To the design office

We run the bagging end of cement, feed and fertiliser plants under contract. The machines are ours, and our own fitters repair them. We need a palletizing robot arm with a bag gripper, and would take 200 a year.

It has to lift filled bags of up to 50 kg off a roller table and lay them flat on pallets, 400 an hour. The bags are up to 380 mm wide and 600 mm long, and 100 to 180 mm thick. They are only ever turned about the vertical. The table has 50 mm rollers at 75 mm pitch. The farthest bag lies 2,400 mm from the machine's centre; pallets start 150 mm above the floor and are stacked to 2,000 mm.

Please rate the arm for 180 kg at the tool flange, gripper included, at 3,200 mm reach. Some sites will fit heavier grippers of their own, so the flange must be ISO 9409-1-160-6-M10.

Whatever stands on the floor must fit a 1,600 mm circle between the conveyors, and the whole machine may weigh 2,100 kg. We must be able to carry the arm away by fork truck; our tines are 120 x 50 mm. The halls are dusty, at 5 to 45 °C. We supply three-phase 400 V and air at 6 bar. The control cabinet stands outside the fence, so everything should plug in at the foot.

A bag must not fall when the air fails. If the control fails at full load and speed, the machine itself must bring its main motions to rest, and our fitters must be able to renew whatever gives way. The gripper's air and signal lines wear out first; we want to change them within a shift, without opening the arm.

We know yours as a machine-building works whose boring heads stop at 100 mm, and which has no gear grinder.

The designer's answer:

## How high and how far

The gripper sets the heights. Its fingers sweep to about 620 mm below the flange, and the flange lies 275 mm below the last pitch axis. They must open above bags already laid, up to 2,000 mm high, so that axis then stands at 2,895 mm.

The links are 1,350 and 1,226 mm. With 350 mm from slewing axis to shoulder, 280 mm from wrist to flange and A2 at its end of 85°, they reach 350 + 1,350 × sin 85° + 1,226 + 280 = 3,201 mm; an arm of 1,220 mm would fall 5 mm short.

| Shoulder height | Radius on the top layer |
|---|---|
| 675 mm, arm on the floor | √(2,576² − 2,220²) + 630 = 1,935 mm: too short |
| 1,925 mm, on a 1,250 mm pedestal | √(2,576² − 970²) + 630 = 3,015 mm |

On the lowest layer the pedestal version still reaches about 2,680 mm.

## Keeping the bag level

| Option | Verdict |
|---|---|
| Four axes, level kept by parallel rods | One drive fewer, but long rods with joints in cement dust |
| Six axes | Carries a drive at the wrist that flat bags never use |
| Five axes, A5 driven to keep the flange level | Chosen: each axis turns in a sealed reducer |

## What each axis must hold

Own weights are estimates.

| Axis | Needed at 180 kg | Rated / peak, N m | Gearing |
|---|---|---|---|
| A1 slew | no steady load; about 3,500 kg m² to swing | 4,400 / 9,800 | 256:1 |
| A2 shoulder | 180 × 9.81 × 2.85 = 5,000, plus links 5,600 | 5,200 / 14,000 | 265:1 |
| A3 elbow | 180 × 9.81 × 1.5 = 2,650, plus arm and wrist 1,550 | 5,100 / 12,000 | 250:1 |
| A5 level | 180 × 9.81 × 0.39 = 690 with the flange tilted, plus wrist 200 | 1,600 / 3,900 | 201:1 |
| A6 turn | swings gripper and bag only | 980 / 2,400 | 154:1 |

Three motors of 24 N m and two of 9.5 N m cover this; A3, for example, gets 24 × 250 × 0.85 = 5,100 N m. The cycloidal reducers are bought with each joint's main bearing inside.

## The shoulder needs help

A2 alone would need 10,600 / (265 × 0.85) = 47 N m from its motor, twice what it gives. A larger drive would widen the shoulder and still heat up holding still. Instead a hydraulic cylinder pulls on the link arm and stores its work in two gas accumulators.

- Bore 63 and rod 35 give 2,155 mm².
- Leaning out to 85° takes 237 mm of stroke, which brings 120 bar to about 177 bar, reckoned as an ideal gas: 38 kN on a 184 mm lever, or 7,000 N m.
- A2 keeps about 3,600 N m of its rated 5,200.

The spare 1,600 N m also settles the outer castings. Another 60 kg at the wrist would use it up (60 × 9.81 × 2.7), so arm and swing frame are aluminium. Iron would weigh 2.6 times as much.

## Cables through two turning joints

A1 and A6 have hollow reducers, with the motor beside the axis on a spur pair. A motor on the axis would push the cables outside, where ±185° of slewing winds them up. Inside, 1,400 mm of free length twists by 132° a metre; the thickest cable bears 141.

From the link arm on, the gripper's lines run outside in split clamps. They plug in there and at a rotary union in A6, so this stretch comes off without opening a casting.

## Holding a limp, dusty bag

Suction leaks on dusty woven sacks, and side clamps let a bag sag. Twelve 12 mm fingers pass through the 25 mm gaps between the rollers and carry the bag from below, while a press plate steadies it.

A 50 kg bag under 250 N of press asks (490 + 250) / 2 × 0.183 = 68 N m of each jaw. Braking the slew raises this to an estimated 300 N m. Each jaw's air cylinder therefore works a toggle that ends 4° past centre. At 300 N m the links carry 5.1 kN and draw the piston against its end cap, so the jaw stays shut without air.

## When the control fails

A1 turns more than a full circle, so a fixed stop can't serve it. A slotted ring trails the column by 68.5° each way and then meets a buffer on the foot. A2 and A3 have horns between two buffers.

Behind each of these buffers stands a 40 x 4 mm steel tube. It yields at 106 kN, above the 64 kN of A3's peak torque (12,000 / 0.188). In a crash it folds at an estimated 146 kN over 43 mm, which takes 6.3 kJ, and is then renewed; one M8 screw holds it.

A5 has polyurethane buffers alone. With this gripper on, the press plate meets the arm at 91°, before the buffer acts at 96.5°, so that stop must act earlier.

## Pieces, materials, processes

| Family | Material | Process, and what it asks |
|---|---|---|
| Pedestal | S235 | Cut, rolled, welded; the 40 mm top is faced to 36 afterwards |
| Base frame, column, link arm | Ductile iron | Sand cast with cores; draft, and bosses under the seats |
| Arm, swing frame | A356-T6 | Sand cast; longer threads, 2.2 diameters for the drive screws |
| Spur gears | 16MnCr5 | Hobbed, hardened; flanks ground by an outside firm, as they run at up to 17 m/s |
| Counterbalance | S355, C45, chromed shafting | Turned, milled; bores honed after welding |
| Gripper frame | 6061 plates, 6063 beams | Laser cut; sawn extrusion |
| Levers, cranks, links | S355 | Laser cut, bored or reamed |
| Fingers | Stainless 420 | Bent soft, then hardened |
| Wrist cover | ABS | Moulded |

At 200 a year castings suit the hollow links: one pattern gives walls, bosses and cable ways that a weldment would need many pieces for. Reducer pilots are over 100 mm, beyond the boring heads, so they are jig ground.

## Building and repairing it

1. Anchor the pedestal.
2. Join column, A1 reducer and base frame upside down, then bolt them on.
3. Add the A2 reducer, link arm and arm.
4. Build the wrist on the bench and screw it on.
5. Slide the counterbalance onto its pins and charge it.
6. Fit the gripper by six M10 screws.
7. Fit cables, fill the oil and master each axis against its notched pin.

Motors come out from outside. The counterbalance must be discharged before its pins are drawn. For both jobs the links must first be held by bolted props, as each motor takes its brake along and the counterbalance its pull; these props have to be worked out.

## Check against the brief

The model that follows still lacks the longer tubes, the earlier A2 and A5 stops and the props called for here; all of these hold up its release.

| Target | Result | Verdict |
|---|---|---|
| 180 kg | Every axis within its steady rating; A3 comes nearest, at 4,200 of 5,100 N m | Met by calculation for the drives; strength and fatigue of castings, bearings and screws still have to be worked out; load test to follow |
| 3,200 mm reach | 3,201 mm with the flange level and A2 at its end of 85° | Met |
| Farthest bag 2,400 mm | 2,680 mm lowest, 3,015 mm top layer | Met |
| 400 bags an hour | 9 s a cycle; a 90° swing at full load and reach takes about 1.7 s at peak torque | Not shown yet: the whole cycle and the motors' r.m.s. torque over it have to be worked out, then tested |
| Bag 380 x 600, 100 to 180 thick | 440 mm between fingers; ends overhang the outer fingers by about 105 mm; about 208 mm under the raised press, 48 mm when lowered | Met |
| Rollers at 75 mm pitch | Fingers at 75 mm; 12 mm in 25 mm gaps leaves 6.5 mm a side | Met between the rollers; the tips dip about 100 mm below the roller tops, and the buyer must say whether the table's frame leaves room |
| Flange | ISO 9409-1-160-6-M10: six M10 on a 160 mm circle, 100 mm pilot | Met |
| 1,600 mm circle | 1,440 mm | Met |
| 2,100 kg | 1,843 kg by estimate | To be weighed |
| Fork tines 120 x 50 | Pockets 140 x 72 | Met for size; whether the arm, with the earlier A2 stop, still folds back far enough to bring its weight between the tines has to be reckoned |
| 400 V, 6 bar, plugs at the foot | One panel on the foot | Met |
| Bag held without air | Toggle past centre | Met by geometry; to be tested |
| Stops at full load and speed | A tube takes 6.3 kJ; with the rotors A3 brings about 3 kJ, A2 about 6, to which gravity adds about 0.5, and A1 about 7.3 | Missed on paper at A1, and narrowly at A2; their tubes must be longer and fold over at least 7,300 / 146 = 50 mm, plus what a drive that still pushes asks, to be worked out with the twist this adds to the A1 cables and the stroke it adds to the counterbalance, whose piston must neither strike its gland nor push its seals out of the barrel; horns, lugs and screws must also be reckoned for the 146 kN; then a crash test decides |
| Dust, 5 to 45 °C | Sealed joints, hooded electronics | To be tested |
| Lines changed within a shift | Plugs and split clamps from the link arm on; below it the lines share the main cable set | To be tested, once a way to renew the shared stretch is worked out |

Five weak spots remain. A bag laid beside another drops by up to about 280 mm, as the fingers open above its neighbour. The brief asks for bags laid flat: does the buyer accept this drop, or must the fingers open in less height? The A1 cables have little twist in reserve. The hose loops at A2, A3 and A5 bend tightly at the ends of travel; their radii must be compared with what the lines bear. With the arm stretched straight back, a full-speed run into the rear A2 stop would reach the cylinder head. As that head holds oil under pressure, the stop must act earlier; the angle has to be worked out with the longer tube folded, and costs lean for near bags and carrying. The gears depend on an outside grinder, who must be engaged before release.

design.py (build123d, millimetres) builds the pieces and their assembly, and ends with product, the parts list, where each made piece names the folder of its shop programs. Its other words: bodies: what moves as one, the first standing still; joins: how the copies of a body hold; joints: a tree, each at 0 in the pose drawn; stops: copies that meet at the end of a range; loops: pins that close a linkage; couples: gears, screws, belts and cables; followers: pushed along until they touch; order: each copy with the way it comes from, and how far; show: about six seconds of the product at work; stands: false if it is held, hung or bolted down; mounted: what a wall, door or bench holds; pushed: stays until it is moved on; yearly: how many are made in a year; spec: the ratings, loads, sizes and flows of such a product; drives: what moves each axis; tools: tool points with their payload; harnesses: wires and cables with their ends, holds and runs, cut to length. Part 1 of 5:

FILE: design.py
"""Five-axis palletizing robot, 180 kg at 3200 mm, with a bag gripper, on a round pedestal.

Each link is drawn about its own joint, with x forward, y to the robot's left and z up.
"""

import math
from bisect import bisect
from collections import namedtuple
from functools import cache
from itertools import accumulate

from build123d import *


# ---------------------------------------------------------------- sizes

# Axes
SHOULDER_X, SHOULDER_Z = 350, 675
LINK_LENGTH = 1350
ARM_LENGTH = 1226  # reaches 3201 with A2 at its end of 85 degrees
FLANGE_X, FLANGE_Z = 280, -275
GRIPPER_TURN = 117
# A5 only keeps the flange level, so it couples the ranges of A2 and A3; past 100 the flange housing would meet the arm. With this gripper on, the press plate meets it at 91 already, so the controller must then end A5 sooner.
RANGES = {"A1": (-185, 185), "A2": (-50, 85), "A3": (-90, 65), "A5": (-125, 95), "A6": (-377, 323)}

# Cycloidal reducers. z runs from the face that the case bolts to, toward the output; the motor's face lies `gap` behind it
Reducer = namedtuple("Reducer", "pilot pilot_len flange flange_len barrel length output case_circle case_count case_m case_grip out_circle out_count out_m out_grip sun tube gap ratio")
REDUCERS = {
    "A1": Reducer(410, 10, 480, 85, 390, 125, 320, 444, 16, 16, 45, 270, 12, 16, 30, 124, 100, 145, 64),
    "A2": Reducer(340, 10, 430, 58, 340, 156, 270, 380, 16, 16, 36, 224, 12, 16, 30, 58, 0, 42, 265),
    "A3": Reducer(262, 10, 325, 48, 262, 125, 210, 294, 16, 12, 33, 168, 12, 16, 25, 58, 0, 165, 250),
    "A5": Reducer(188, 8, 238, 40, 188, 104, 150, 213, 12, 10, 27, 118, 9, 12, 24, 38, 0, 45, 201),
    "A6": Reducer(206, 45, 262, 22, 200, 42, 165, 234, 12, 8, 22, 126, 12, 10, 11, 84, 68, 111, 41),
}
A1, A2, A3, A5, A6 = REDUCERS.values()
SPIGOT = 5  # depth to which an output sits in its link
PILOT_PLAY = 0.02  # H7 bores on h6 spigots: motor and reducer stand within 0.03 of one axis
GLUE_GAP = 0.04
EDGE_BREAK = 0.4  # on the open edges of pieces too long for the tumbler; it is cut, but not drawn
BITES = {"A1": 1.5, "A2": 1.5, "A3": 2.2, "A5": 2.2, "A6": 2.2}  # diameters of thread for the case and motor screws: in iron, and in A356-T6
CORE_HOLE, WRIST_WASHER_T = 56, 2.5
A1_FACE_Z, A2_FACE_Y, A3_FACE_Y, A5_FACE_Y = 345, -4, -105, 55
TOOL_FLANGE_D, TOOL_FLANGE_T, TOOL_CIRCLE, TOOL_PILOT = 200, 22, 160, 100  # ISO 9409-1-160-6-M10
A6_FACE_Z = FLANGE_Z + TOOL_FLANGE_T + A6.length

# Servomotors. z runs from the flange along the shaft.
Motor = namedtuple("Motor", "size length corner pilot circle m flange shaft shaft_len key collar collar_seal seal seal_w socket_z kg")
MAIN = Motor(190, 250, 244, 180, 215, 12, 14, 38, 80, 10, 45, 62, 80, 8, -176, 24)
SMALL = Motor(130, 200, 166, 110, 145, 8, 11, 24, 50, 8, 30, 42, 55, 7, -134, 9.5)
MOTOR_SPIGOT, COLLAR_SEAL_W = 4, 7
MOTORS = {"A1": MAIN, "A2": MAIN, "A3": MAIN, "A5": SMALL, "A6": SMALL}
SOCKET_PITCH, SOCKET_STAGGER, SOCKET_RISE, SOCKET_REACH = 44, 36, 26, 28

# Spur stages ahead of the two hollow reducers; `near` is the wheel's distance from the case's face
Spur = namedtuple("Spur", "module pinion wheel width near")
SPURS = {"A1": Spur(3, 24, 96, 28, 40), "A6": Spur(2, 24, 90, 18, 48)}
OFFSETS = {axis: s.module * (s.pinion + s.wheel) / 2 for axis, s in SPURS.items()}
CHAMBERS = {axis: s.near + s.width + 7 for axis, s in SPURS.items()}
ROOF = 16
THINNING = 0.02  # modules off each tooth, ground to ISO 1328 grade 5 for 17 m/s: 0.12 of backlash on A1, which is 0.04 at full reach
WHEEL_KEY, KEY_RISE = 12, 3.3
SHAFT_COLLAR_Z, END_GAP, PINION_CAP_T = 5, 0.5, 6  # an end screw draws each gear onto its shaft's collar

# End stops: a horn on the driven link meets a buffer OVERRUN degrees past the controller's limit. The buffers stand on lugs that are one with the reducer's case
# A5 has polyurethane alone: 13 MPa at the peak torque, and room for its 0.45 kJ.
OVERRUN = 1.5
CRUSH_D, CRUSH_WALL, CRUSH_L, CRUSH_FLOOR = 40, 4, 72, 8
BUFFER_D, BUFFER_H, BUFFER_STUD, BUFFER_PROUD, BUFFER_CAP_H, BUFFER_CAP_SPIGOT = 20, 12, 8, 4, 14, 5
WRIST_BUFFER_D, WRIST_BUFFER_H = 50, 30
STOP_L = CRUSH_L + BUFFER_CAP_H + BUFFER_PROUD
# The horn's bearing and half width; the buffers' distance from the axis and from the case's face, their diameter and length; the length of a lug's root
Stop = namedtuple("Stop", "bearing half radius z d length root")
STOPS = {"A2": Stop(70, 34, 240, 44, CRUSH_D, STOP_L, 75), "A3": Stop(270, 34, 188, 38, CRUSH_D, STOP_L, 85), "A5": Stop(180, 22, 151, 31, WRIST_BUFFER_D, WRIST_BUFFER_H, 50)}
STOP_LUG_T, HORN_PAST_RIM = 16, 38
A2_CLOCK = -5  # the A2 case is turned by this
# A1 turns more than once round, so its stop trails: a ring under the reducer meets a buffer on the base, and the column runs on to the end of the ring's slots.
A1_STOP_ANGLE, A1_BUFFER_R = 118, 270
TRAIL = RANGES["A1"][1] + OVERRUN - A1_STOP_ANGLE
TRAIL_D, TRAIL_T, TRAIL_LUG_W, TRAIL_PLAY = 488, 15, 70, 0.5
TRAIL_END_PLAY = 1.2  # plate, screws and counterbores take 0.8 of it at worst, and the paint 0.2
TRAIL_PIN_D, TRAIL_PIN_L, TRAIL_PIN_M, TRAIL_PIN_THREAD, TRAIL_PIN_R = 24, 30, 20, 27, 219
TRAIL_Z = A1_FACE_Z - A1.flange_len - TRAIL_END_PLAY - TRAIL_T

# Mastering: as drawn, each cartridge's feeler stands over the notch of a pin in the joint's other link
GAUGE_ANGLES = {"A1": 151, "A2": 279, "A3": 62, "A5": -15, "A6": 180}
SKIRTS = {"A2": A2.flange, "A3": A3.flange, "A5": A5.flange + 4, "A6": TOOL_FLANGE_D}  # the diameters that the pins stand in
HOLDER_W, HOLDER_T, HOLDER_LIFT, HOLDER_REACH, HOLDER_END = 30, 10, 10, 35, 11
NOTCH_PIN_D, NOTCH_PIN_L, NOTCH_PIN_RISE, NOTCH, FEELER_GAP = 10, 12, 3, 1.5, 1
SHORT_NOSE = HOLDER_LIFT + HOLDER_T - NOTCH_PIN_RISE - FEELER_GAP
LONG_NOSE = SHORT_NOSE + (A6.flange - TOOL_FLANGE_D) / 2
A1_GAUGE_Z, FIN_DRAFT = 325, 2

# Pedestal
PEDESTAL_D, PEDESTAL_H, PEDESTAL_WALL, PEDESTAL_BORE = 1200, 1250, 10, 640
PEDESTAL_PLATE, PEDESTAL_TOP = 40, 36  # the top as welded on, and as then faced: flat within 0.2, and bare under the foot
LOOP_DROP = 800  # the cables hang this far down the A1 axis before they turn
FLOOR_RING_D, FLOOR_RING_BORE, FLOOR_RING_T, ANCHOR_CIRCLE, ANCHORS = 1440, 1100, 25, 1340, 8
GUSSET_W, GUSSET_H = 100, 180
TOP_CHAMFER, FLOOR_RING_CHAMFER = 2, 1  # on the cut rims that hands and cables meet
ANCHOR_RISE, WASHER_T = 55, 4  # the anchors are bonded 210 deep, and drawn only above the floor

# Base frame
FOOT, FOOT_ROUND, FOOT_T, FOOT_CIRCLE, FOOT_PAIR = 830, 1004, 28, 920, 8
FOOT_WAIST, FOOT_PAD, GATE_Y = 786, 205, 256
BASE_TOP = A1_FACE_Z - A1.length + SPIGOT
BASE_LEVELS = [(20, 756, 270), (182, 590, 240), (BASE_TOP + 4, 420, 205)]  # height, width, corner radius
BASE_WALL = 13
FORK_X, FORK_Z, FORK_W, FORK_H = 165, 120, 140, 72
TOWER_BACK, TOWER_FRONT, TOWER_H, TOWER_FOOT_W, TOWER_TOP_W, TOWER_LEAN = -508, -262, 305, 380, 280, 4
PANEL_W, PANEL_H, PANEL_MID, SHEET = 240, 240, 165, 4
LID_X, LID_L, LID_W = -374, 205, 260
EARTH_BOSS_AT, EARTH_PITCH = (-283, 0, 245), 36  # inside the connector housing
STOP_BOSS_L, STOP_BOSS_W, STOP_BOSS_TOP = 76, 60, 285
FRONT_RIB_RISE, FRONT_RIB_WIDTHS = 12, (36, 22)

# Rotating column: x, bottom, top, -left, right, fullness (right, left), parting
COLUMN_ROWS = [(-500, 540, 698, -95, 168, (5, 3), 0), (-340, 470, 704, -158, 168, (5, 3), 0), (-240, 405, 708, -208, 166, (5, 3), 0), (-120, 368, 716, -242, 158, (5, 3), 0), (0, 362, 735, -254, 125, (4.5, 3), 0),
               (120, 366, 772, -260, 62, (4, 2.8), 0), (240, 402, 862, -246, 36, (4, 2.6), 0), (572, 453, 897, -196, 36, (4, 2.5), 0)]
COLUMN_ENDS = dict(start=(75, "z"), end=(222, "dome"))
COLUMN_WALL, COLUMN_TAIL = 13, 40  # the tail behind the counterbalance's pivot is solid
WELL = [(-325, -136, 45), (-60, -134, 200), (82, -34, 45), (95, 165, 45), (-130, 170, 45), (-325, 105, 45)]  # x, y, corner radius
SIDE_LUG_AT, SIDE_LUG_L, SIDE_LUG_H = (-95, 255, 440), 84, 40
LIP_X, LIP_Z, LIP_RELIEF = 152, 790, 50
STOP_RELIEF_AT, STOP_RELIEF_D = (140.4, -22, 763), 96  # clears the rear lug of the A2 case
STOP_BACKING_D = 200  # a boss inside keeps the wall whole behind that relief, and leads the counterbalance's thrust into the shoulder

# Link arm: height, outer y, inner y, -front, rear, fullness, parting
LINK_ROWS = [(-70, -270, -112, -176, 176, 3.5, 0), (20, -315, -100, -204, 204, 3.5, 0), (150, -385, -104, -194, 194, 3.5, 0), (300, -426, -142, -165, 165, 3.5, 0), (500, -434, -178, -140, 140, 3.5, 0),
             (800, -430, -186, -126, 126, 3.5, 0), (1050, -410, -184, -128, 128, 3.5, 0), (1220, -372, -174, -145, 145, 3.5, 0), (1500, -306, -168, -152, 152, 3.5, 0)]
LINK_ENDS = dict(end=(150, "dome"))
LINK_WALL = 12
LINK_CORE_W = 310  # the front and rear walls thicken inward to this, and carry the load past the scoop into the hub
ARCH_Z, ARCH_W, ARCH_H, ARCH_FILLET = -110, 380, 265, 25  # the scoop over the shoulder's screws
LINK_PORT_AT, LINK_PORT_D = (0, -215, 910), 50  # in the inner wall, where the long core is propped

# Arm: x, right y, left y, bottom, top, fullness, parting
ARM_ROWS = [(-215, -98, 10, -70, 142, 4, 0), (-125, -112, 62, -136, 160, 4, 0), (0, -122, 96, -171, 172, 4, 0), (160, -120, 86, -156, 160, 4, 0), (370, -122, 52, -130, 140, 4, 0),
            (650, -156, 12, -102, 124, 4, 0), (906, -184, -20, -88, 108, 4, 0), (1066, -184, -14, -98, 106, 4, 0), (1340, -146, -6, -114, 114, 4, 0)]
ARM_ENDS = dict(start=(25, "flat"), end=(114, "dome"))
ARM_WALL = 13
LOAD_PADS, LOAD_PAD_Y, LOAD_PAD_Z = (-180, 210), -52, 172
WRIST_WELL_D, COVER_T, COVER_SEAM, COVER_POST_D, COVER_GRIP = 150, 3, 1.5, 14, 4  # a flush cover shuts the well over the A5 screws

# Swing frame
CHEEK_R, HOUSING_D, MOTOR_PAD = 124, 270, 146
HOUSING_TOP = A6_FACE_Z + CHAMBERS["A6"] + ROOF
SWIVEL_D, SWIVEL_ROTOR_D, SWIVEL_FLANGE_T, SWIVEL_PORT_X, SWIVEL_PORT_PITCH = 58, 50, 4, 14, 20  # takes the tool's air and signals through A6 without twist
SWIVEL_FLANGE_L, SWIVEL_FLANGE_W, SWIVEL_PAD, SWIVEL_PAD_CAST = 98, 74, 4, 7  # its pad is faced square to A6, and its spigot stands in the datum bore

# Counterbalance, along x from its pivot. Its stroke reaches past the range of A2, to the end of the forward crush tube
BALANCER_Y, BOSS_Y = -240, -217
PIVOT_X, PIVOT_Z = -420, 620
CRANK_X, CRANK_Z = -195, 25
EYE_SPAN = math.hypot(SHOULDER_X + CRANK_X - PIVOT_X, SHOULDER_Z + CRANK_Z - PIVOT_Z)
EYE_RISE = math.degrees(math.atan2(SHOULDER_Z + CRANK_Z - PIVOT_Z, SHOULDER_X + CRANK_X - PIVOT_X))
PIN_D, PIN_SHANK, PIN_CAP = 40, 49, 6
EYE_BEARING_D, EYE_BEARING_W, EYE_T = 80, 28, 40  # bearing BS2-2208-2RS
PISTON_D, PISTON_L, ROD_D, ROD_L, BARREL_D = 63, 42, 35, 384, 80
ROD_M, ROD_PITCH, ROD_END, ROD_RELIEF, ROD_CONE = 27, 2, 26, 4, 5  # both ends of the rod are threaded; ROD_L lies between their shoulders
ROD_FLATS, ROD_FLAT_L, ROD_FLAT_Z = 30, 16, ROD_L - 16
REAR_EYE_R, REAR_EYE_NECK, ROD_EYE_R, ROD_EYE_NECK = 62, 55, 54, 94
BOTTOM_T, HEAD_X, HEAD_T, HEAD_W, HEAD_H, HEAD_SOCKET = 10, 376, 45, 108, 254, 10
HEAD_SHOULDER, HEAD_TIP = Vector(40, HEAD_W / 2), Vector(HEAD_H / 2, 26)  # the ends of a sloping flank
HEAD_BORE = 68  # wider than the barrel, so that the piston's seals pass the oil ways untouched
GLAND_D, GLAND_CIRCLE, GLAND_T, GLAND_NOSE, HONED = 102, 84, 18, 30, 0.05
VESSEL_D, VESSEL_L, VESSEL_NECK, VESSEL_Z = 124, 196, 36, 108

# Hose clamps and their posts
HOSE_D, CLAMP_D, CLAMP_W, CLAMP_FOOT = 63.5, 94, 38, 52
TOOL_HOSE_D, TOOL_CLAMP_D = 48.3, 80
CLIP_W, CLIP_FOOT = 22, 36
TRUNK_D, WRIST_CABLE_D, AIR_LINES_D, AIR_TRUNK_D = 40, 21, 12, 16
LUG_T, TOOTHED = 1, {4: (4.3, 8, 0.5), 6: (6.4, 11, 0.7)}  # an earth lug; DIN 6798 A washers: bore, diameter, thickness
EARTH_GRIP = LUG_T + TOOTHED[6][2]
POST_D, POST_STUD, POST_NUT_H, LOCK_ROOM = 25, 12, 8.4, 20
POST_BOSS_D, POST_BOSS_DEPTH = 44, 28
GUIDE_X, GUIDE_Z, GUIDE_D, GUIDE_SEAT_Y, GUIDE_END_Y = 311, 78, 60, -108, -388  # the tube stays clear of the link arm while the A3 stop gives
BRACKET_T, AXIS_BRACKET_L, AXIS_BRACKET_W, AXIS_BRACKET_PITCH = 6, 190, 88, 64
BEND_R = 10
WRIST_UPRIGHT_X, BOW_Y, BOW_Z, BOW_LEG, BOW_TAIL, BOW_WALL = 356, 180, 8, 175, 24, 3.2

# Gripper: x along the beams, y along the jaw shafts, z up from the tool flange's face
SPACER_H, SPACER_BORE, SPACER_KEY, SPACER_WEB, PLATE_T = 84, 52, 8, 14, 12
HARD_WASHER_D, HARD_WASHER_T = 20, 2  # ISO 7089 M10, 300 HV. The six tool screws are drawn to 60 N m: 36 kN, and 164 MPa on the light alloy
BEAM, BEAM_L, BEAM_Y, SLOT_PITCH, BEAM_PORT = 60, 700, 155, 30, 6.8
CENTRE_PLATE_L, SIDE_PLATE_X, SIDE_PLATE_W, VALVE_X, VALVE_PLATE_L = 280, 212, 430, 176, 62
JAW_X, JAW_Z, JAW_SHAFT_D, JAW_STROKE = 308, -173, 35, 100
JAW_KEY, JAW_KEY_H, JAW_KEY_DEPTH = 10, 8, 5  # DIN 6885 B, as long as each hub
# The keys clock the hubs, and slit clamps carry the torque: an M10 drawn to 75 N m holds 490 N m in the lever, and drawn to 50, 310 in each swing arm
SLIT, JAW_LUG_L, JAW_LUG_W, JAW_LUG_SCREW = 2, 39, 56, 27
BLOCK_Y, BLOCK_T, BLOCK_W, BLOCK_PITCH, BLOCK_SHOULDER = 188, 24, 80, 56, 6
JAW_BEARING_D, JAW_BEARING_W = 55, 10  # bearing 6907
SWING_ARM_Y, SWING_ARM_T, SWING_HUB_R, SWING_KNEE, SWING_TIP = 216, 20, 38, (72, 0), (138, -122)
BAR_W, BAR_H, FINGER_PIN, FINGER_PIN_Y = 30, 40, 4, 11
BAR_PIN, BAR_PIN_L, BAR_PIN_PITCH = 6, 32, 18  # two spring pins at each end carry the bar's torque into its swing arm
FINGERS, FINGER_PITCH, FINGER_D, FINGER_DROP, FINGER_TINE, FINGER_BEND, FINGER_LEAN = 6, 75, 12, 185, 160, 24, 28
LEVER_L, LEVER_T, LEVER_HUB_R, LEVER_Y, TINE_RISE = 60, 25, 32, -50, 5
# A toggle between each cylinder and its lever: the rod pushes a crank's arm, and the crank's throw straightens a pair of links and goes 4 degrees past
TOGGLE_X, TOGGLE_Z, TOGGLE_ARM, TOGGLE_OPEN, TOGGLE_THROW, TOGGLE_SPREAD = 232, -120, 72, 45, 42, 125
TOGGLE_LINK_L, TOGGLE_LINK_W, TOGGLE_LINK_T, TOGGLE_BLOCK_T, TOGGLE_SCREWS = 46, 24, 6, 30, (-9, 13)
TOGGLE_PIN, TOGGLE_BUSH, TOGGLE_EYE, FORK_GAP, FORK_DEPTH = 12, 14, 26, LEVER_T + 1, 36
CLEVIS_W, TOGGLE_W = FORK_GAP + 2 * TOGGLE_LINK_T, FORK_GAP + 2 * TOGGLE_BLOCK_T
TRUNNION_X, TRUNNION_Z, TRUNNION_GAP, TRUNNION_T, TRUNNION_PITCH = 395, -70, 62, 15, 28
END_PLATE_H = 88
PRESS_L, PRESS_W, PRESS_T, PRESS_Z, PRESS_STROKE = 250, 400, 5, -310, 160
GUIDE_ROD_D, GUIDE_ROD_L, GUIDE_ROD_Y = 16, 308, 115
BUSH_POST_D, BUSH_POST_L = 48, 60

PITCH = {3: 0.5, 4: 0.7, 5: 0.8, 6: 1, 8: 1.25, 10: 1.5, 12: 1.75, 16: 2, 20: 2.5, 24: 3}
CLEARANCE = {3: 3.4, 4: 4.5, 5: 5.5, 6: 6.6, 8: 9, 10: 11, 12: 13.5, 16: 17.5, 20: 22, 24: 26}
CAP_HEAD = {3: (5.5, 2.5), 4: (7, 3), 5: (8.5, 4), 6: (10, 5), 8: (13, 6), 10: (16, 8), 12: (18, 10), 16: (24, 14)}  # ISO 4762: head, key

X, Y, Z = Vector(1, 0, 0), Vector(0, 1, 0), Vector(0, 0, 1)
SIDES = (1, -1)


# ---------------------------------------------------------------- lofted bodies


def contour(x, y0, y1, z0, z1, n, mid, slope, side):
    """The outline across X at x: y0 to y1 wide at height mid, z0 to z1 high. n: 2 an ellipse, 3 full, 6 nearly square; (above, below) if they differ. Both halves lean in from mid by slope, the draft."""
    y, half, edges = (y0 + y1) / 2, (y1 - y0) / 2, []
    for high, power in zip((z1 - mid, z0 - mid), n if isinstance(n, tuple) else (n, n)):
        if abs(high) < 1e-6:
            edges.append(Edge.make_line((x, y1, mid), (x, y0, mid)))
            continue
        lean = min(slope * abs(high), 0.6 * half)
        turns = [k * math.pi / 400 for k in range(401)]
        rise = [abs(math.sin(t)) ** (2 / power) if 0 < k < 400 else 0 for k, t in enumerate(turns)]
        fine = [Vector(x, y + (half - lean * r) * math.copysign(abs(math.cos(t)) ** (2 / power), math.cos(t)), mid + high * r) for t, r in zip(turns, rise)]
        run = [0, *accumulate((b - a).length for a, b in zip(fine, fine[1:]))]
        spots = [(bisect(run, s := run[-1] * k / 12) - 1, s) for k in range(1, 12)]
        points = [fine[0], *(fine[i] + (fine[i + 1] - fine[i]) * ((s - run[i]) / (run[i + 1] - run[i])) for i, s in spots), fine[-1]]
        ways = [Vector(0, -lean, way * high).normalized() * (run[-1] / 12) for way in (1, -1)]
        edges.append(Edge.make_spline(points, ways, parameters=list(range(13)), scale=False))
    return Wire([edges[side < 0], Edge.make_line((x, y0, mid), (x, y1, mid))] if side else edges)


def rounded(s, depth, how):
    """Rows that close the end s over depth: a "dome", a barrel about "y" or "z" (which narrows at its tip, for draft), or "flat" with an edge of that radius."""
    x, y0, y1, z0, z1, n, mid = s
    y, out = (y0 + y1) / 2, []
    for f in (0.12, 0.2, 0.3, 0.4, 0.5, 0.6, 0.7, 0.8, 0.87, 0.93, 0.97, 0.99, 1):
        fy, fz = {"dome": (f, f), "y": (1, f), "z": (f, 1 - (1 - f) ** 4 * 1.3), "flat": (1, 1)}[how]
        edge = abs(depth) * (1 - f) * (how == "flat")
        out.append((x + depth * (1 - math.sqrt(1 - f * f)), y + (y0 - y) * fy + edge, y + (y1 - y) * fy - edge, mid + (z0 - mid) * fz + edge, mid + (z1 - mid) * fz - edge, n, mid))
    return out


def even(rows):
    """Rows at even steps, on curves that pass through the given ones and never overshoot them: a loft through uneven sections bulges."""
    flat = [(*r[:5], *(r[5] if isinstance(r[5], tuple) else (r[5], r[5])), r[6]) for r in rows]
    steps = [math.hypot(b[0] - a[0], max(abs(v - u) for u, v in zip(a[1:5], b[1:5]))) for a, b in zip(flat, flat[1:])]
    rates = [[(v - u) / h for u, v in zip(a, b)] for a, b, h in zip(flat, flat[1:], steps)]
    slopes = [rates[0], *([2 * p * q / (p + q) if p * q > 0 else 0 for p, q in zip(a, b)] for a, b in zip(rates, rates[1:])), rates[-1]]
    out, count = [], min(max(round(sum(steps) / 15), 20), 40)
    for i in range(count):
        s, k = i * sum(steps) / (count - 1), 0
        while k < len(steps) - 1 and s > steps[k]:
            s, k = s - steps[k], k + 1
        t, h = s / steps[k], steps[k]
        r = [(1 + 2 * t) * (1 - t) ** 2 * a + t * (1 - t) ** 2 * h * p + t * t * (3 - 2 * t) * b + t * t * (t - 1) * h * q for a, b, p, q in zip(flat[k], flat[k + 1], slopes[k], slopes[k + 1])]
        out.append((*r[:5], (r[5], r[6]), r[7]))
    return out


def laid(rows, wall, start, end, past):
    rows = [(*r[:5], r[5] if len(r) > 5 else 2.5, r[6] if len(r) > 6 else (r[3] + r[4]) / 2) for r in rows]
    if wall:
        slope = lambda k, i: (rows[min(k + 1, len(rows) - 1)][i] - rows[max(k - 1, 0)][i]) / (rows[min(k + 1, len(rows) - 1)][0] - rows[max(k - 1, 0)][0])
        rows = [(r[0], *(r[i] + wall * math.hypot(1, slope(k, i)) * (1 if i % 2 else -1) for i in range(1, 5)), *r[5:]) for k, r in enumerate(rows)]
    for way, how in ((1, start), (-1, end)):
        first, rest = (rows[0], rows[1:]) if way > 0 else (rows[-1], rows[-2::-1])
        first = (first[0] + way * (wall if how else -past * bool(wall)), *first[1:])
        rows = ((rounded(first, way * max(how[0] - wall, 1), how[1]) if how else [first]) + rest)[::way]
    return even(rows)


def body(rows, wall=0.0, start=None, end=None, side=0, past=1.0, draft=1.5, at=Plane.XY):
    """A smooth solid along X through rows (x, y0, y1, z0, z1, n, mid); n and mid may be left off; mid = z0 (a flat bottom) is for solid bodies with square or dome ends only.
    start, end: (depth, "dome", "y", "z" or "flat") closes that end inside the first or last x, round or with an edge radius, and the next row lies further in than depth; None cuts it square and leaves it open.
    With wall: the room inside, which runs past an open end. side: 1 or -1 gives only what lies above or below mid; a room then reaches 1 past it, so that a half shell is the one less the other. at: where X, Y and Z lie."""
    rows = [(*r[:6], r[6] - side * bool(wall)) for r in laid(rows, wall, start, end, past)]
    near = [(rows[max(k - 1, 0)], rows[min(k + 1, len(rows) - 1)]) for k in range(len(rows))]
    steep = [min(math.hypot(1, max(abs(b[1] - a[1]), abs(b[2] - a[2])) / (b[0] - a[0])), 4) for a, b in near]
    return Solid.make_loft([at * contour(*r, math.tan(math.radians(draft)) * s, side) for r, s in zip(rows, steep)])


# ---------------------------------------------------------------- features

Drilling = namedtuple("Drilling", "at along d depth m thread pitch ream", defaults=(0, 0, 0, False))
# A stepped recess about the z of `at`, open at `top`. Each step: diameter, floor, and what is machined:
# "cast" nothing, "face" the floor, "fit" floor and wall, "spot" all of it, from the solid. `cone` is the included angle of a fit's lead-in.
Seat = namedtuple("Seat", "at top steps cone", defaults=(90,))


def facing(at, way):
    """The plane through `at` that looks along `way`, with its x as near to forward as it can be."""
    way = Vector(way).normalized()
    x_dir = X - way * way.X if abs(way.X) < 0.9 else Y - way * way.Y
    return Plane(Vector(at), x_dir=x_dir, z_dir=way)


def radial(face, angle, radius, z):
    """The plane that looks outward from the z of `face`, with its y along that axis."""
    out = face.x_dir.rotate(Axis((0, 0, 0), face.z_dir), angle)
    return Plane(face.origin + out * radius + face.z_dir * z, x_dir=face.z_dir.cross(out), z_dir=out)


def around(circle, count, start=None):
    """Points on a bolt circle; they straddle x unless `start` gives the first one's angle."""
    first = 180 / count if start is None else start
    return [(circle / 2 * math.cos(a), circle / 2 * math.sin(a)) for a in (math.radians(first + 360 * k / count) for k in range(count))]


def polar(length, angle):
    return X.rotate(Axis.Z, angle) * length


def slant(way):
    return math.degrees(math.atan2(way.Y, way.X))


def apex(a, from_a, b, from_b):
    """The point at these distances from a and b, to the left of the line from a to b."""
    base = (b - a).length
    return a + polar(from_a, slant(b - a) + math.degrees(math.acos((from_a ** 2 + base ** 2 - from_b ** 2) / (2 * from_a * base))))


def grid(dx, dy, x=0, y=0):
    return sorted({(x + i * dx / 2, y + j * dy / 2) for i in SIDES for j in SIDES})


def drilled(face, points, d, depth, ream=False):
    return [Drilling(face.from_local_coords(p), -face.z_dir, d, depth, ream=ream) for p in points]


def tapped(face, points, m, thread, pitch=None):
    pitch = pitch or PITCH[m]
    return [Drilling(face.from_local_coords(p), -face.z_dir, m - pitch, thread + 3 * pitch, m, thread, pitch) for p in points]


def turned(profile, at=Plane.XY):
    """A solid of revolution about the z of `at`, through (radius, z) corners."""
    corners = [p for p, q in zip(profile, profile[1:] + profile[:1]) if math.dist(p, q) > 1e-6]
    return Solid.revolve(Face(Wire.make_polygon([at.from_local_coords((r, 0, z)) for r, z in corners])), 360, Axis(at.origin, at.z_dir))


def disc(d, z0, z1, at=Plane.XY, bore=0):
    return turned([(bore / 2, z0), (d / 2, z0), (d / 2, z1), (bore / 2, z1)], at)


def stepped(z0, outside, inside=(), edge=0.5):
    """The profile of a turned piece from z0 up: (diameter, z where it ends) outside and inside, with its edges broken."""
    def wall(steps):
        return [p for (d, z), start in zip(steps, [z0, *(z for _, z in steps)]) for p in ((d / 2, start), (d / 2, z))]
    corners = [Vector(p) for p in wall(outside) + wall(inside or [(0, outside[-1][1])])[::-1]]
    profile = []
    for a, b, c in zip(corners[-1:] + corners, corners, corners[1:] + corners[:1]):
        broken = edge and b.X > 0 and (b - a).cross(c - b).Z > 0 and min((a - b).length, (c - b).length) > 2 * edge
        profile += [b + (a - b).normalized() * edge, b + (c - b).normalized() * edge] if broken else [b]
    return [(round(p.X, 4), round(p.Y, 4)) for p in profile]


def cut(*solids):
    add(list(solids), mode=Mode.SUBTRACT)


def drill(holes):
    """Drills the piece that is being built; threads are plain, at their major diameter."""
    cut(*(turned([(0, 0), (max(h.m, h.d) / 2, 0), (max(h.m, h.d) / 2, h.thread), (h.d / 2, h.thread), (h.d / 2, h.depth), (0, h.depth + 0.3 * h.d)], facing(h.at, h.along)) for h in every(holes)))


def every(holes):
    return [h for group in holes.values() for h in group] if isinstance(holes, dict) else holes


def recess(seat, stock=0):
    """The room of a seat as machined or, with stock, as cast. Each fit has a lead-in."""
    profile, top = [(0, seat.top)], seat.top
    for d, floor, kind in seat.steps:
        if stock and kind == "spot":
            break
        r, z = d / 2 - stock * (kind == "fit"), floor + stock * (kind != "cast")
        profile += [(r + 0.8, top), (r, top - 0.8 / math.tan(math.radians(seat.cone / 2)))] if kind == "fit" and not stock else [(r, top)]
        profile.append((r, z))
        top = z
    return turned([*profile, (0, top)], seat.at)


def hub(d, z0, z1, radius, at):
    """A barrel about the z of `at`, with its edge at z1 rounded."""
    barrel = Solid.make_cylinder(d / 2, z1 - z0, at.offset(z0))
    return barrel.fillet(radius, [barrel.edges().filter_by(GeomType.CIRCLE).sort_by(Axis(at.origin, at.z_dir))[-1]])


def outline(corners, at=Plane.XY):
    """A flat face through (x, y) or (x, y, corner radius) corners."""
    face = Face(Wire.make_polygon([c[:2] for c in corners]))
    for x, y, radius in (c for c in corners if len(c) == 3):
        face = face.fillet_2d(radius, [face.vertices().sort_by_distance((x, y, 0))[0]])
    return at * (face if face.normal_at().Z > 0 else -face)


def oblong(length, width, radius, at=Plane.XY, x=0, y=0):
    return outline([(x + i * length / 2, y + j * width / 2, radius)[:3 if radius else 2] for i, j in ((-1, -1), (1, -1), (1, 1), (-1, 1))], at)


def oval(at, a, b, depth):
    """An elliptic prism that rises from `at`."""
    return Solid.extrude(Face(Wire.make_ellipse(a, b, at)), at.z_dir * depth)


def lobe(radius, corners, at=Plane.XY):
    """A round end about the origin, with tangents to the first and last of `corners`, which run anticlockwise."""
    def touch(corner, side):
        return Vector(radius, 0).rotate(Axis.Z, math.degrees(math.atan2(corner[1], corner[0]) + side * math.acos(radius / math.hypot(*corner))))
    first, last = touch(corners[0], -1), touch(corners[-1], 1)
    back = (last - first).normalized().rotate(Axis.Z, 90) * radius
    return at * Face(Wire([*Wire.make_polygon([first, *corners, last], close=False).edges(), Edge.make_three_point_arc(last, back, first)]))


def keyway(shaft, width, z0, z1, rise=KEY_RISE):
    """DIN 6885 keyway in a hub, along x."""
    return Solid.make_box(shaft / 2 + rise, width, z1 - z0, Plane((0, -width / 2, z0)))


# ---------------------------------------------------------------- joints: the faces that reducers and motors bolt to

CASE_FACES = {  # in the link that carries the motor
    "A1": facing((0, 0, A1_FACE_Z), -Z),
    "A2": Plane((SHOULDER_X, A2_FACE_Y, SHOULDER_Z), x_dir=X.rotate(Axis.Y, A2_CLOCK), z_dir=-Y),
    "A3": facing((0, A3_FACE_Y, 0), -Y),
    "A5": facing((0, A5_FACE_Y, 0), -Y),
    "A6": facing((FLANGE_X, 0, A6_FACE_Z), -Z),
}
MOTOR_SHIFT = {"A1": -X * OFFSETS["A1"], "A6": Y * OFFSETS["A6"]}
MOTOR_FACES = {axis: facing(face.origin - face.z_dir * REDUCERS[axis].gap + MOTOR_SHIFT.get(axis, Vector()), -face.z_dir) for axis, face in CASE_FACES.items()}
OUTPUT_FACES = {  # in the link that the output bolts to
    "A1": facing((0, 0, A1_FACE_Z - A1.length), Z),
    "A2": facing((0, A2_FACE_Y - A2.length, 0), Y),
    "A3": facing((0, A3_FACE_Y - A3.length, LINK_LENGTH), Y),
    "A5": facing((ARM_LENGTH, A5_FACE_Y - A5.length, 0), Y),
    "A6": facing((0, 0, TOOL_FLANGE_T), Z).rotated((0, 0, 30)),
}
HEAD_FACES = {axis: Plane(face.origin - face.z_dir * REDUCERS[axis].out_grip, x_dir=face.x_dir, z_dir=-face.z_dir) for axis, face in OUTPUT_FACES.items()}
FILLER_FACES = {axis: facing(CASE_FACES[axis].origin + (x, y, CHAMBERS[axis] + ROOF), Z) for axis, x, y in (("A1", -10, -80), ("A6", -66, -25))}  # in the gear chambers' roofs
PIN_FACES = {"column": facing((PIVOT_X, BOSS_Y, PIVOT_Z), -Y), "link arm": facing((CRANK_X, BOSS_Y, CRANK_Z), -Y)}

# Posts for hose clamps: link, the spot face that each stands on, the clamp's height over it
POSTS = {
    "foot": ("base", facing((-PEDESTAL_BORE / 2, 0, -PEDESTAL_TOP / 2), X), 20),  # in the bore of the pedestal's top, clear of the fork pockets
    "column": ("column", facing((-145, 205, 645), (0, 1, 1)), 90),
    "conduit": ("column", facing((104, 19, 630), (-4, 0, 1)), 45),
    "well": ("column", facing((-40, 166, 426), Z), 20),
    "shoulder": ("column", facing((85, -150, 422), Z), 20),
    "interface": ("link arm", facing((-40, -422, 340), -Y), 20),
    "link low": ("link arm", facing((-12, -431, 580), -Y), 20),
    "link high": ("link arm", facing((50, -390, 1100), -Y), 20),
    "arm rear": ("arm", facing((562, -138, 25), -Y), 90),
    "arm front": ("arm", facing((1036, -178, 40), -Y), 45),
    "arm cable": ("arm", facing((1081, -176, -35), -Y), 20),
}


def rim(axis):
    """How far a link's skirt reaches over its reducer, from the output's face."""
    return REDUCERS[axis].length - REDUCERS[axis].flange_len - 4


def datum_bore(axis):
    """Cut with the reducer's pilot and open to the motor's side, where the motor's pilot is centred on it."""
    return REDUCERS[axis].tube or REDUCERS[axis].sun + 16


def case_seat(axis, clear, top):
    gear = REDUCERS[axis]
    steps = [(clear, 0, "face"), (gear.pilot + PILOT_PLAY, -gear.pilot_len - 1, "fit")]
    if gear.tube:
        spur = SPURS[axis]
        steps += [(spur.module * (spur.wheel + 2) + 10, -CHAMBERS[axis], "face"), (datum_bore(axis), -CHAMBERS[axis] - ROOF - 8, "fit")]
    else:
        steps += [(datum_bore(axis), -gear.pilot_len - 11, "fit"), (gear.sun + 8, -gear.gap - 5, "cast")]
    return Seat(CASE_FACES[axis], top, steps)


def motor_seat(axis, clear, top):
    motor = MOTORS[axis]
    steps = [(clear, 0, "face"), (motor.pilot + PILOT_PLAY, -5, "fit")]
    if axis in SPURS:
        spur, gap = SPURS[axis], REDUCERS[axis].gap
        steps += [(motor.pilot - 24, CHAMBERS[axis] + 12 - gap, "cast"), (spur.module * (spur.pinion + 2) + 10, spur.near - 6 - gap, "cast")]
    else:
        steps += [(motor.seal, -13, "fit")]
    return Seat(MOTOR_FACES[axis], top, steps)


def output_seat(axis, clear):
    gear = REDUCERS[axis]
    return Seat(OUTPUT_FACES[axis], rim(axis) + 30, [(clear, rim(axis), "face"), (gear.barrel + 14, SPIGOT, "face"), (gear.output + PILOT_PLAY, 0, "fit"), (CORE_HOLE, -gear.out_grip - 8, "cast")])


def pin_seat(link):
    return Seat(PIN_FACES[link], 30, [(110, 0, "face"), (PIN_D, -PIN_SHANK - 2, "fit")])


def post_seats(link):
    return {name: Seat(face, 30, [(POST_D + 7, 0, "spot")]) for name, (on, face, _) in POSTS.items() if on == link}


def post_bosses(link):
    return [disc(POST_BOSS_D, -POST_BOSS_DEPTH, 6, face) for on, face, _ in POSTS.values() if on == link]


def post_holes(link):
    return [h for on, face, _ in POSTS.values() if on == link for h in tapped(face, [(0, 0)], 10, POST_STUD + 3)]


def screw_length(m, grip, bite=1.5):
    """The stock length that goes about `bite` diameters into the thread."""
    return min((6, 8, 10, 12, 16, 20, 25, 30, 35, 40, 45, 50, 55, 60, 65, 70, 80, 90, 100, 110, 120), key=lambda length: abs(length - grip - bite * m - 0.1))


def tapped_for(face, points, m, grip, bite=1.5):
    return tapped(face, points, m, math.ceil(screw_length(m, grip, bite) - grip + 1.5 * PITCH[m]))


def drive_holes(axis):
    gear, motor = REDUCERS[axis], MOTORS[axis]
    return {axis + " case": tapped_for(CASE_FACES[axis], around(gear.case_circle, gear.case_count), gear.case_m, gear.case_grip, BITES[axis]),
            axis + " motor": tapped_for(MOTOR_FACES[axis], around(motor.circle, 4), motor.m, motor.flange, BITES[axis])}


def output_holes(axis):
    gear = REDUCERS[axis]
    return drilled(HEAD_FACES[axis], around(gear.out_circle, gear.out_count), CLEARANCE[gear.out_m], gear.out_grip + 1)


def filler_hole(axis):
    return tapped(FILLER_FACES[axis], [(0, 0)], 12, ROOF + 3, 1.5)


def earth_hole(face):
    return tapped_for(face, [(0, 0)], 6, EARTH_GRIP)


def pin_hole(link):
    return tapped(PIN_FACES[link].offset(-PIN_SHANK - 2), [(0, 0)], 12, 22)


def case_seen(axis):
    """A reducer case's face in the coordinates of the driven link."""
    face = OUTPUT_FACES[axis]
    x_dir = X.rotate(Axis.Z, -GRIPPER_TURN) if axis == "A6" else CASE_FACES[axis].x_dir
    return Plane(face.origin + face.z_dir * REDUCERS[axis].length, x_dir=x_dir, z_dir=-face.z_dir)


def holder_face(axis, case=Plane.XY):
    """The pad on a reducer's rim that carries the gauge holder."""
    gear = REDUCERS[axis]
    return radial(case, GAUGE_ANGLES[axis], max(gear.flange, SKIRTS[axis]) / 2 + HOLDER_LIFT, gear.flange_len - HOLDER_END)


def notch_face(axis):
    """Where the reference pin stands: in the rim of the A1 reducer, or in the driven link's skirt."""
    if axis == "A1":
        return radial(Plane.XY, -GAUGE_ANGLES[axis], A1.flange / 2, A1_FACE_Z - A1_GAUGE_Z)
    return radial(case_seen(axis), GAUGE_ANGLES[axis], SKIRTS[axis] / 2, REDUCERS[axis].flange_len - HOLDER_END + HOLDER_REACH)


def notch_hole(axis):
    return drilled(notch_face(axis), [(0, 0)], NOTCH_PIN_D, NOTCH_PIN_L - 1, ream=True)


def buffer_tip(axis):
    """Outward, and toward the horn. The buffer's line is a tangent a quarter of its length behind the tip, so the horn stays nearly square to it as it gives."""
    return Vector(STOPS[axis].radius, STOPS[axis].length / 4)


def stop_lead(axis):
    """The angle from that tangent's foot to the horn that touches the buffer."""
    tip = buffer_tip(axis)
    return math.degrees(math.atan2(tip.Y, tip.X) + math.asin(STOPS[axis].half / tip.length))


def stop_faces(axis):
    """The faces of the two lugs on a reducer's case; x points outward, and z to the horn."""
    stop, (sense, clock) = STOPS[axis], (-1, A2_CLOCK) if axis == "A2" else (1, 0)
    faces = []
    for limit, onward in zip(RANGES[axis], (-sense, sense)):
        foot = radial(Plane.XY, stop.bearing + clock + sense * limit + onward * (OVERRUN + stop_lead(axis)), stop.radius, stop.z)
        faces.append(Plane(foot.origin, x_dir=foot.z_dir, z_dir=foot.x_dir * -onward).offset(buffer_tip(axis).Y - stop.length))
    return faces


def stop_lugs(axis):
    """Buttresses on a reducer's rim; they reach over the other link's skirt."""
    stop, gear = STOPS[axis], REDUCERS[axis]
    half, sunk, behind = stop.d / 2 + 1, gear.flange / 2 - 2, stop.length - buffer_tip(axis).Y
    centre, toe = Vector(-stop.radius, behind), Vector(math.sqrt(sunk ** 2 - behind ** 2), -behind)
    root = [tuple(centre + toe.rotate(Axis.Z, -math.degrees(share * stop.root / sunk)))[:2] for share in (1, 0.5, 0)]
    section = outline([(half, 0), (half, -STOP_LUG_T, 12), *root], Plane.XZ.offset(-half))
    return [face.location * Solid.extrude(section, Y * -2 * half) - disc(SKIRTS[axis] + 6, gear.flange_len - 1, gear.length) for face in stop_faces(axis)]


def stop_horn(axis):
    """Reaches over a reducer's rim; its flanks meet the buffers square."""
    stop, tip, face, lead = STOPS[axis], buffer_tip(axis), OUTPUT_FACES[axis], math.radians(stop_lead(axis))
    inner, outer = REDUCERS[axis].flange / 2 + 6, tip.X * math.cos(lead) + tip.Y * math.sin(lead) + stop.d / 2 + 6

    def section(z, r0, r1):
        w0, w1 = (r * math.tan(lead) - tip.Y / math.cos(lead) for r in (r0, r1 - 3))
        corners = [(r0 - 1, 0), (r0, -w0), (r1 - 3, -w1, 5), (r1, 0), (r1 - 3, w1, 5), (r0, w0)]
        return outline(corners, Plane(face.origin + Y * z, x_dir=X.rotate(Axis.Y, -stop.bearing), z_dir=Y))
    root = Solid.make_loft([section(z, inner - 14, r).outer_wire() for z, r in ((10, outer + 16), (rim(axis) - 2, outer))], ruled=True)
    return [root, Solid.extrude(section(rim(axis) - 2, inner, outer), Y * (HORN_PAST_RIM + 2))]


# ---------------------------------------------------------------- base frame

FOOT_BOLTS = [p for side in SIDES for p in around(FOOT_CIRCLE, 4, 45 + side * FOOT_PAIR)]
FOOT_PINS = around(FOOT_CIRCLE, 2, 45)
TOWER_UP = Z.rotate(Axis.Y, TOWER_LEAN)
PANEL_FACE = Plane(X * TOWER_BACK + TOWER_UP * PANEL_MID, x_dir=-Y, z_dir=-X.rotate(Axis.Y, TOWER_LEAN))
PANEL_SCREWS = grid(PANEL_W - 20, PANEL_H - 20) + grid(PANEL_W - 20, 0)
LID_FACE = facing((LID_X, 0, TOWER_H), Z)
LID_SCREWS = grid(LID_L - 30, LID_W - 24)
EARTH_POINTS = {f"boss to {name}": facing(Vector(EARTH_BOSS_AT) + Y * (k - 1.5) * EARTH_PITCH, -X) for k, name in enumerate(("lid", "link arm", "inlet", "pedestal"))}


def drafted(at, way):
    """A face of the base frame that leans in from the vertical."""
    return facing(at, way + Z * math.tan(math.radians(FIN_DRAFT)))


A1_STOPS = {side: radial(Plane.XY, side * A1_STOP_ANGLE, A1_BUFFER_R, TRAIL_Z + TRAIL_T / 2) for side in SIDES}  # the middle of the ring's lug at each end of its way
A1_BUFFER_FACES = [drafted(stop.origin + stop.x_dir * side * (TRAIL_LUG_W / 2 + 0.3), stop.x_dir * -side).offset(-STOP_L) for side, stop in A1_STOPS.items()]
A1_GAUGE_WAY = X.rotate(Axis.Z, GAUGE_ANGLES["A1"])
A1_GAUGE_FACE = drafted(A1_GAUGE_WAY * (A1.flange / 2 + NOTCH_PIN_RISE + FEELER_GAP) + Z * A1_GAUGE_Z, A1_GAUGE_WAY).offset(LONG_NOSE)
BASE_SEATS = {
    "output": Seat(OUTPUT_FACES["A1"], 30, [(470, SPIGOT, "face"), (A1.output + PILOT_PLAY, 0, "fit"), (A1.tube + 25, -12, "fit"), (A1.tube + 10, -40, "cast")]),
    "heads": Seat(HEAD_FACES["A1"], 20, [(410, 0, "face")]),
}
BASE_HOLES = {
    "foot": drilled(Plane.XY.offset(FOOT_T), FOOT_BOLTS, CLEARANCE[24], FOOT_T + 1),
    "pins": drilled(Plane.XY.offset(FOOT_T), FOOT_PINS, 20.25, FOOT_T + 1),
    "output": output_holes("A1"),
    "panel": tapped_for(PANEL_FACE, PANEL_SCREWS, 6, SHEET),
    "lid": tapped_for(LID_FACE, LID_SCREWS, 6, SHEET),
    "earth": [h for face in EARTH_POINTS.values() for h in earth_hole(face)],
    "buffers": [h for face in A1_BUFFER_FACES for h in tapped_for(face, [(0, 0)], 8, CRUSH_FLOOR)],
    "gauge": [h._replace(depth=LONG_NOSE) for h in tapped(A1_GAUGE_FACE, [(0, 0)], 12, 14, 1.5)],
}

def tower(inset, z0):
    """The connector housing at the back of the foot."""
    def level(z):
        back, front = TOWER_BACK + z * math.tan(math.radians(TOWER_LEAN)) + inset, TOWER_FRONT + (TOWER_H - z) / 30 - inset
        width = TOWER_FOOT_W + (TOWER_TOP_W - TOWER_FOOT_W) * z / TOWER_H - 2 * inset
        return oblong(front - back, width, 20 - inset, Plane.XY.offset(z), (front + back) / 2).outer_wire()
    return Solid.make_loft([level(z0), level(TOWER_H - inset)], ruled=True)


def upright(face, width, depth, z0, z1):
    """A boss that rises from z0 to z1 behind a drafted face, at whose height it has this width and depth."""
    back = Vector(-face.z_dir.X, -face.z_dir.Y).normalized()

    def level(z):
        grow = 2 * (face.origin.Z - z) * math.tan(math.radians(FIN_DRAFT))
        return oblong(depth + grow, width + grow, 6, Plane(face.origin + Z * (z - face.origin.Z), x_dir=back), depth / 2).outer_wire()
    return Solid.make_loft([level(z0), level(z1)], ruled=True)


@cache
def base_skin(stock=0):
    with BuildPart() as skin:
        with BuildSketch(Plane.XY.offset(FOOT_T)):
            Rectangle(FOOT, FOOT)
            Circle(FOOT_ROUND / 2, mode=Mode.INTERSECT)
            with PolarLocations(FOOT_WAIST / 2 + 20, 4):
                Trapezoid(FOOT - 2 * FOOT_PAD + 80, 40, 45, rotation=90, mode=Mode.SUBTRACT)
        extrude(amount=-FOOT_T - stock, taper=-2)
        loft([oblong(width, width, radius, Plane.XY.offset(z)) for z, width, radius in BASE_LEVELS], ruled=True)
        add(tower(0, -stock))
        loft([oblong(60, rib, 8, Plane.XY.offset(z), width / 2 + FRONT_RIB_RISE - 30) for (z, width, _), rib in zip(BASE_LEVELS, FRONT_RIB_WIDTHS)], ruled=True)
        add([upright(face, STOP_BOSS_L, STOP_BOSS_W, FORK_Z - FORK_H / 3, STOP_BOSS_TOP) for face in A1_BUFFER_FACES])
        add(upright(A1_GAUGE_FACE, 32, 38, FORK_Z, A1_GAUGE_Z + 16))
    return skin.part


@cache
def base_room():
    (z0, w0, r0), (z1, w1, r1), _ = BASE_LEVELS
    levels = [(-30, w0, r0), (z0, w0, r0), (z1 - 10, w1 + 10, r1), (HEAD_FACES["A1"].origin.Z - 3, w1 - 50, r1)]
    with BuildPart() as room:
        loft([oblong(width - 2.2 * BASE_WALL, width - 2.2 * BASE_WALL, radius - BASE_WALL, Plane.XY.offset(z)) for z, width, radius in levels], ruled=True)
        add(tower(BASE_WALL, -30))
        extrude(oblong(4 * EARTH_PITCH, 26, 12, facing(EARTH_BOSS_AT, -X)), 20, dir=X, mode=Mode.SUBTRACT)
    return room.part


def base_windows():
    """Fork pockets, and the openings under the panel and the lid."""
    forks = [Solid.extrude(oblong(FORK_W, FORK_H, 14, facing((side * FORK_X, FOOT / 2, FORK_Z), -Y)), -Y * FOOT) for side in SIDES]
    return [*forks, Solid.extrude(oblong(PANEL_W - 44, PANEL_H - 30, 15, PANEL_FACE.offset(5)), PANEL_FACE.z_dir * -30), Solid.extrude(oblong(LID_L - 30, LID_W - 50, 15, LID_FACE.offset(5)), Z * -30)]


def make_base_frame():
    with BuildPart() as base:
        add(base_skin())
        cut(base_room())
        cut(*base_windows())
        extrude(oblong(10, 80, 0, x=FOOT / 2 + 5, y=GATE_Y), FOOT_T, mode=Mode.SUBTRACT)  # milled flat where the gate was
        cut(*map(recess, BASE_SEATS.values()))
        drill(BASE_HOLES)
    return base.part


# ---------------------------------------------------------------- rotating column

COLUMN_WINDOWS = {"left": (facing((-245, 110, 565), Y), 90, 70, 150), "right": (facing((85, -20, 492), -Y), 45, 42, 110)}  # cable ways
COLUMN_SEATS = {
    "A1 case": case_seat("A1", A1.flange + 16, 30), "A1 motor": motor_seat("A1", MAIN.corner + 6, 12),
    "A2 case": case_seat("A2", A2.flange + 28, 90), "A2 motor": motor_seat("A2", 286, 270),
    "pin": pin_seat("column"), **{name: Seat(POSTS[name][1], 30, [(POST_D + 7, 0, "cast")]) for name in ("shoulder", "well")},
    "lip": Seat(facing((LIP_X, A2_FACE_Y, LIP_Z), -Y), 70, [(LIP_RELIEF, 5, "cast")]),  # blunts the edge where the A2 seat runs out of the skin
    "stop": Seat(facing(STOP_RELIEF_AT, -Y), 60, [(STOP_RELIEF_D, 0, "cast")]),
}
SIDE_LUG_FACE = facing(SIDE_LUG_AT, Y)
COLUMN_HOLES = {**drive_holes("A1"), **drive_holes("A2"), "pin": pin_hole("column"), "posts": post_holes("column"), "filler": filler_hole("A1"),
                "side lug": tapped(SIDE_LUG_FACE, grid(SIDE_LUG_L - SIDE_LUG_H, 0), 12, 20)}  # for a supplementary load
TOOLING_HOLES = drilled(CASE_FACES["A1"].offset(6), around(A1.case_circle, A1.case_count, 0)[1:6:2], 8.5, 75)


def column_foot():
    roof = A1_FACE_Z + CHAMBERS["A1"] + ROOF
    return turned([(0, A1_FACE_Z - 5), (A1.flange / 2, A1_FACE_Z - 5), (A1.flange / 2, A1_FACE_Z + 42), (A1.flange / 2 - 8, A1_FACE_Z + 52), (170, roof), (0, roof)])


def pinion_boss():
    """Keeps a full wall round the A1 pinion's oil, where the foot's cone meets the body"""
    pocket, floor, _ = COLUMN_SEATS["A1 motor"].steps[-1]
    return disc(pocket + 2 * COLUMN_WALL, floor, 0, MOTOR_FACES["A1"])


@cache
def column_skin():
    with BuildPart() as skin:
        add(body(COLUMN_ROWS, at=Plane.XZ, **COLUMN_ENDS))
        add([column_foot(), pinion_boss()])
        add(turned([(0, -87), (52, -87), (44, 5), (0, 5)], PIN_FACES["column"]))
        loft([oblong(SIDE_LUG_L + grow, SIDE_LUG_H + grow, 12, SIDE_LUG_FACE.offset(z)) for z, grow in ((-110, 24), (0, 0))], ruled=True)
        cut(turned([(0, 0), (POST_D / 2 + 3, 0), (POST_D / 2 + 43, 30), (0, 30)], POSTS["column"][1]))
    return skin.part


def column_windows():
    """The well over the A1 motor, and the cable ways."""
    well = Solid.extrude(outline(WELL, Plane.XY.offset(600)), Z * 260)
    return [well, *(oval(*window) for window in COLUMN_WINDOWS.values())]


@cache
def column_room():
    shoulder = CASE_FACES["A2"]
    with BuildPart() as room:
        add(body(COLUMN_ROWS, COLUMN_WALL, at=Plane.XZ, **COLUMN_ENDS))
        split(bisect_by=Plane.YZ.offset(COLUMN_ROWS[0][0] + COLUMN_TAIL))
        cut(column_foot())
        cut(disc(MAIN.corner + 2, -110, 5, MOTOR_FACES["A1"]))
        cut(disc(484, -A2.gap - 4, 90, shoulder), disc(STOP_BACKING_D, -50, 90, COLUMN_SEATS["stop"].at))
        cut(turned([(0, -92), (20, -92), (40, -62), (40, 0), (0, 0)], PIN_FACES["column"]), post_bosses("column")[0], disc(40, -40, 0, POSTS["conduit"][1]))
        add(column_windows())
    return room.part


def make_column():
    with BuildPart() as column:
        add(column_skin())
        cut(column_room())
        for seat in COLUMN_SEATS.values():
            cut(recess(seat))
        drill(every(COLUMN_HOLES) + TOOLING_HOLES)
    return column.part


# ---------------------------------------------------------------- link arm

LINK_PLANE = Plane((0, 0, 0), x_dir=Z, z_dir=-X)
LINK_SEATS = {
    "A2 output": output_seat("A2", A2.flange + 8), "A3 output": output_seat("A3", A3.flange + 8),
    "A2 heads": Seat(HEAD_FACES["A2"], 20, [(A2.out_circle + 40, 0, "face")]), "A3 heads": Seat(HEAD_FACES["A3"], 160, [(A3.out_circle + 52, 0, "face")]),
    "pin": pin_seat("link arm"), **post_seats("link arm"),
}
AXIS_BRACKET_SCREWS = grid(AXIS_BRACKET_PITCH, 0, y=24)
AXIS_BRACKET_FACES = {"A2": Plane(HEAD_FACES["A2"].origin, x_dir=-X, z_dir=-Y), "A3": HEAD_FACES["A3"]}
LINK_EARTH = facing(HEAD_FACES["A2"].origin + (-72, 0, 20), -Y)  # the link arm has no motor to earth it
LINK_HOLES = {
    "A2 output": output_holes("A2"), "A3 output": output_holes("A3"), "pin": pin_hole("link arm"), "posts": post_holes("link arm"), "earth": earth_hole(LINK_EARTH),
    **{axis + " bracket": tapped_for(face, AXIS_BRACKET_SCREWS, 8, BRACKET_T) for axis, face in AXIS_BRACKET_FACES.items()}, "reference pins": notch_hole("A2") + notch_hole("A3"),
}


@cache
def link_skin():
    with BuildPart() as skin:
        add(body(LINK_ROWS, at=LINK_PLANE, **LINK_ENDS))
        add(hub(A2.flange, -A2.out_grip - rim("A2") - 5, 8, 22, HEAD_FACES["A2"]))
        add(hub(A3.flange, -A3.out_grip - rim("A3") - 5, 0, 30, HEAD_FACES["A3"]))
        add(turned([(0, -112), (46, -87), (46, 5), (0, 5)], PIN_FACES["link arm"]))
        add(stop_horn("A2") + stop_horn("A3"))
    return skin.part


def link_arch():
    """The scoop over the shoulder's screws."""
    face = HEAD_FACES["A2"].offset(3)
    scoop = oval(face.shift_origin(face.from_local_coords((0, ARCH_Z))), ARCH_W, ARCH_H, 250)
    return scoop.fillet(ARCH_FILLET, [scoop.edges().sort_by(Axis.Y)[-1]]) & disc(A2.flange + 110, -1, 250, face)


def link_port():
    return disc(LINK_PORT_D, 0, 70, facing(LINK_PORT_AT, Y))


@cache
def link_room():
    with BuildPart() as room:
        add(body(LINK_ROWS, LINK_WALL, at=LINK_PLANE, **LINK_ENDS))
        for side in SIDES:
            split(bisect_by=facing(X * side * LINK_CORE_W / 2, X * -side))
        cut(disc(A2.flange - 10, -150, 6, HEAD_FACES["A2"]), disc(A3.flange - 10, -150, 6, HEAD_FACES["A3"]))
        add([link_arch(), link_port()])
        cut(disc(88, -37, 4, PIN_FACES["link arm"]), *post_bosses("link arm"))
    return room.part


def make_link_arm():
    with BuildPart() as link:
        add(link_skin())
        cut(link_room())
        for seat in LINK_SEATS.values():
            cut(recess(seat))
        drill(LINK_HOLES)
    return link.part


# ---------------------------------------------------------------- arm

GUIDE_FACE = facing((GUIDE_X, GUIDE_SEAT_Y, GUIDE_Z), -Y)
ARM_WINDOWS = {"elbow": (facing((-134, 10, 0), Y), 32, 52, 120), "wrist": (facing((906, -160, 0), -Y), 75, 36, 80)}  # cable ways
ARM_SEATS = {
    "A3 case": case_seat("A3", A3.flange + 112, 50), "A3 motor": motor_seat("A3", MAIN.corner + 10, 70),
    "A5 output": output_seat("A5", A5.flange + 8), "A5 heads": Seat(HEAD_FACES["A5"], 140, [(WRIST_WELL_D, 0, "face")]),
    "guide": Seat(GUIDE_FACE, 30, [(GUIDE_D + 12, 0, "spot"), (GUIDE_D - 2, -32, "fit")]), **post_seats("arm"),
}
COVER_SCREWS = around(76, 3, 0)
ARM_HOLES = {
    **drive_holes("A3"), "A5 output": output_holes("A5"), "posts": post_holes("arm"), "reference pin": notch_hole("A5"), "cover": tapped_for(HEAD_FACES["A5"], COVER_SCREWS, 5, COVER_GRIP),
    "load pads": [h for x in LOAD_PADS for h in tapped(facing((x, LOAD_PAD_Y, LOAD_PAD_Z), Z), grid(0, 60), 10, 16)],
}


@cache
def arm_skin():
    with BuildPart() as skin:
        add(body(ARM_ROWS, **ARM_ENDS))
        add(hub(A3.flange + 4, -5, 85, 30, facing(CASE_FACES["A3"].origin, Y)))
        add(hub(SKIRTS["A5"], -A5.out_grip - rim("A5") - 5, 20, 35, HEAD_FACES["A5"]))
        add(stop_horn("A5"))
        for x in LOAD_PADS:
            loft([oblong(52, 92, 14, facing((x, LOAD_PAD_Y + 4, 70), Z)), oblong(36, 86, 12, facing((x, LOAD_PAD_Y + 3, LOAD_PAD_Z), Z))], ruled=True)
    return skin.part


def arm_windows():
    return [oval(*window) for window in ARM_WINDOWS.values()]
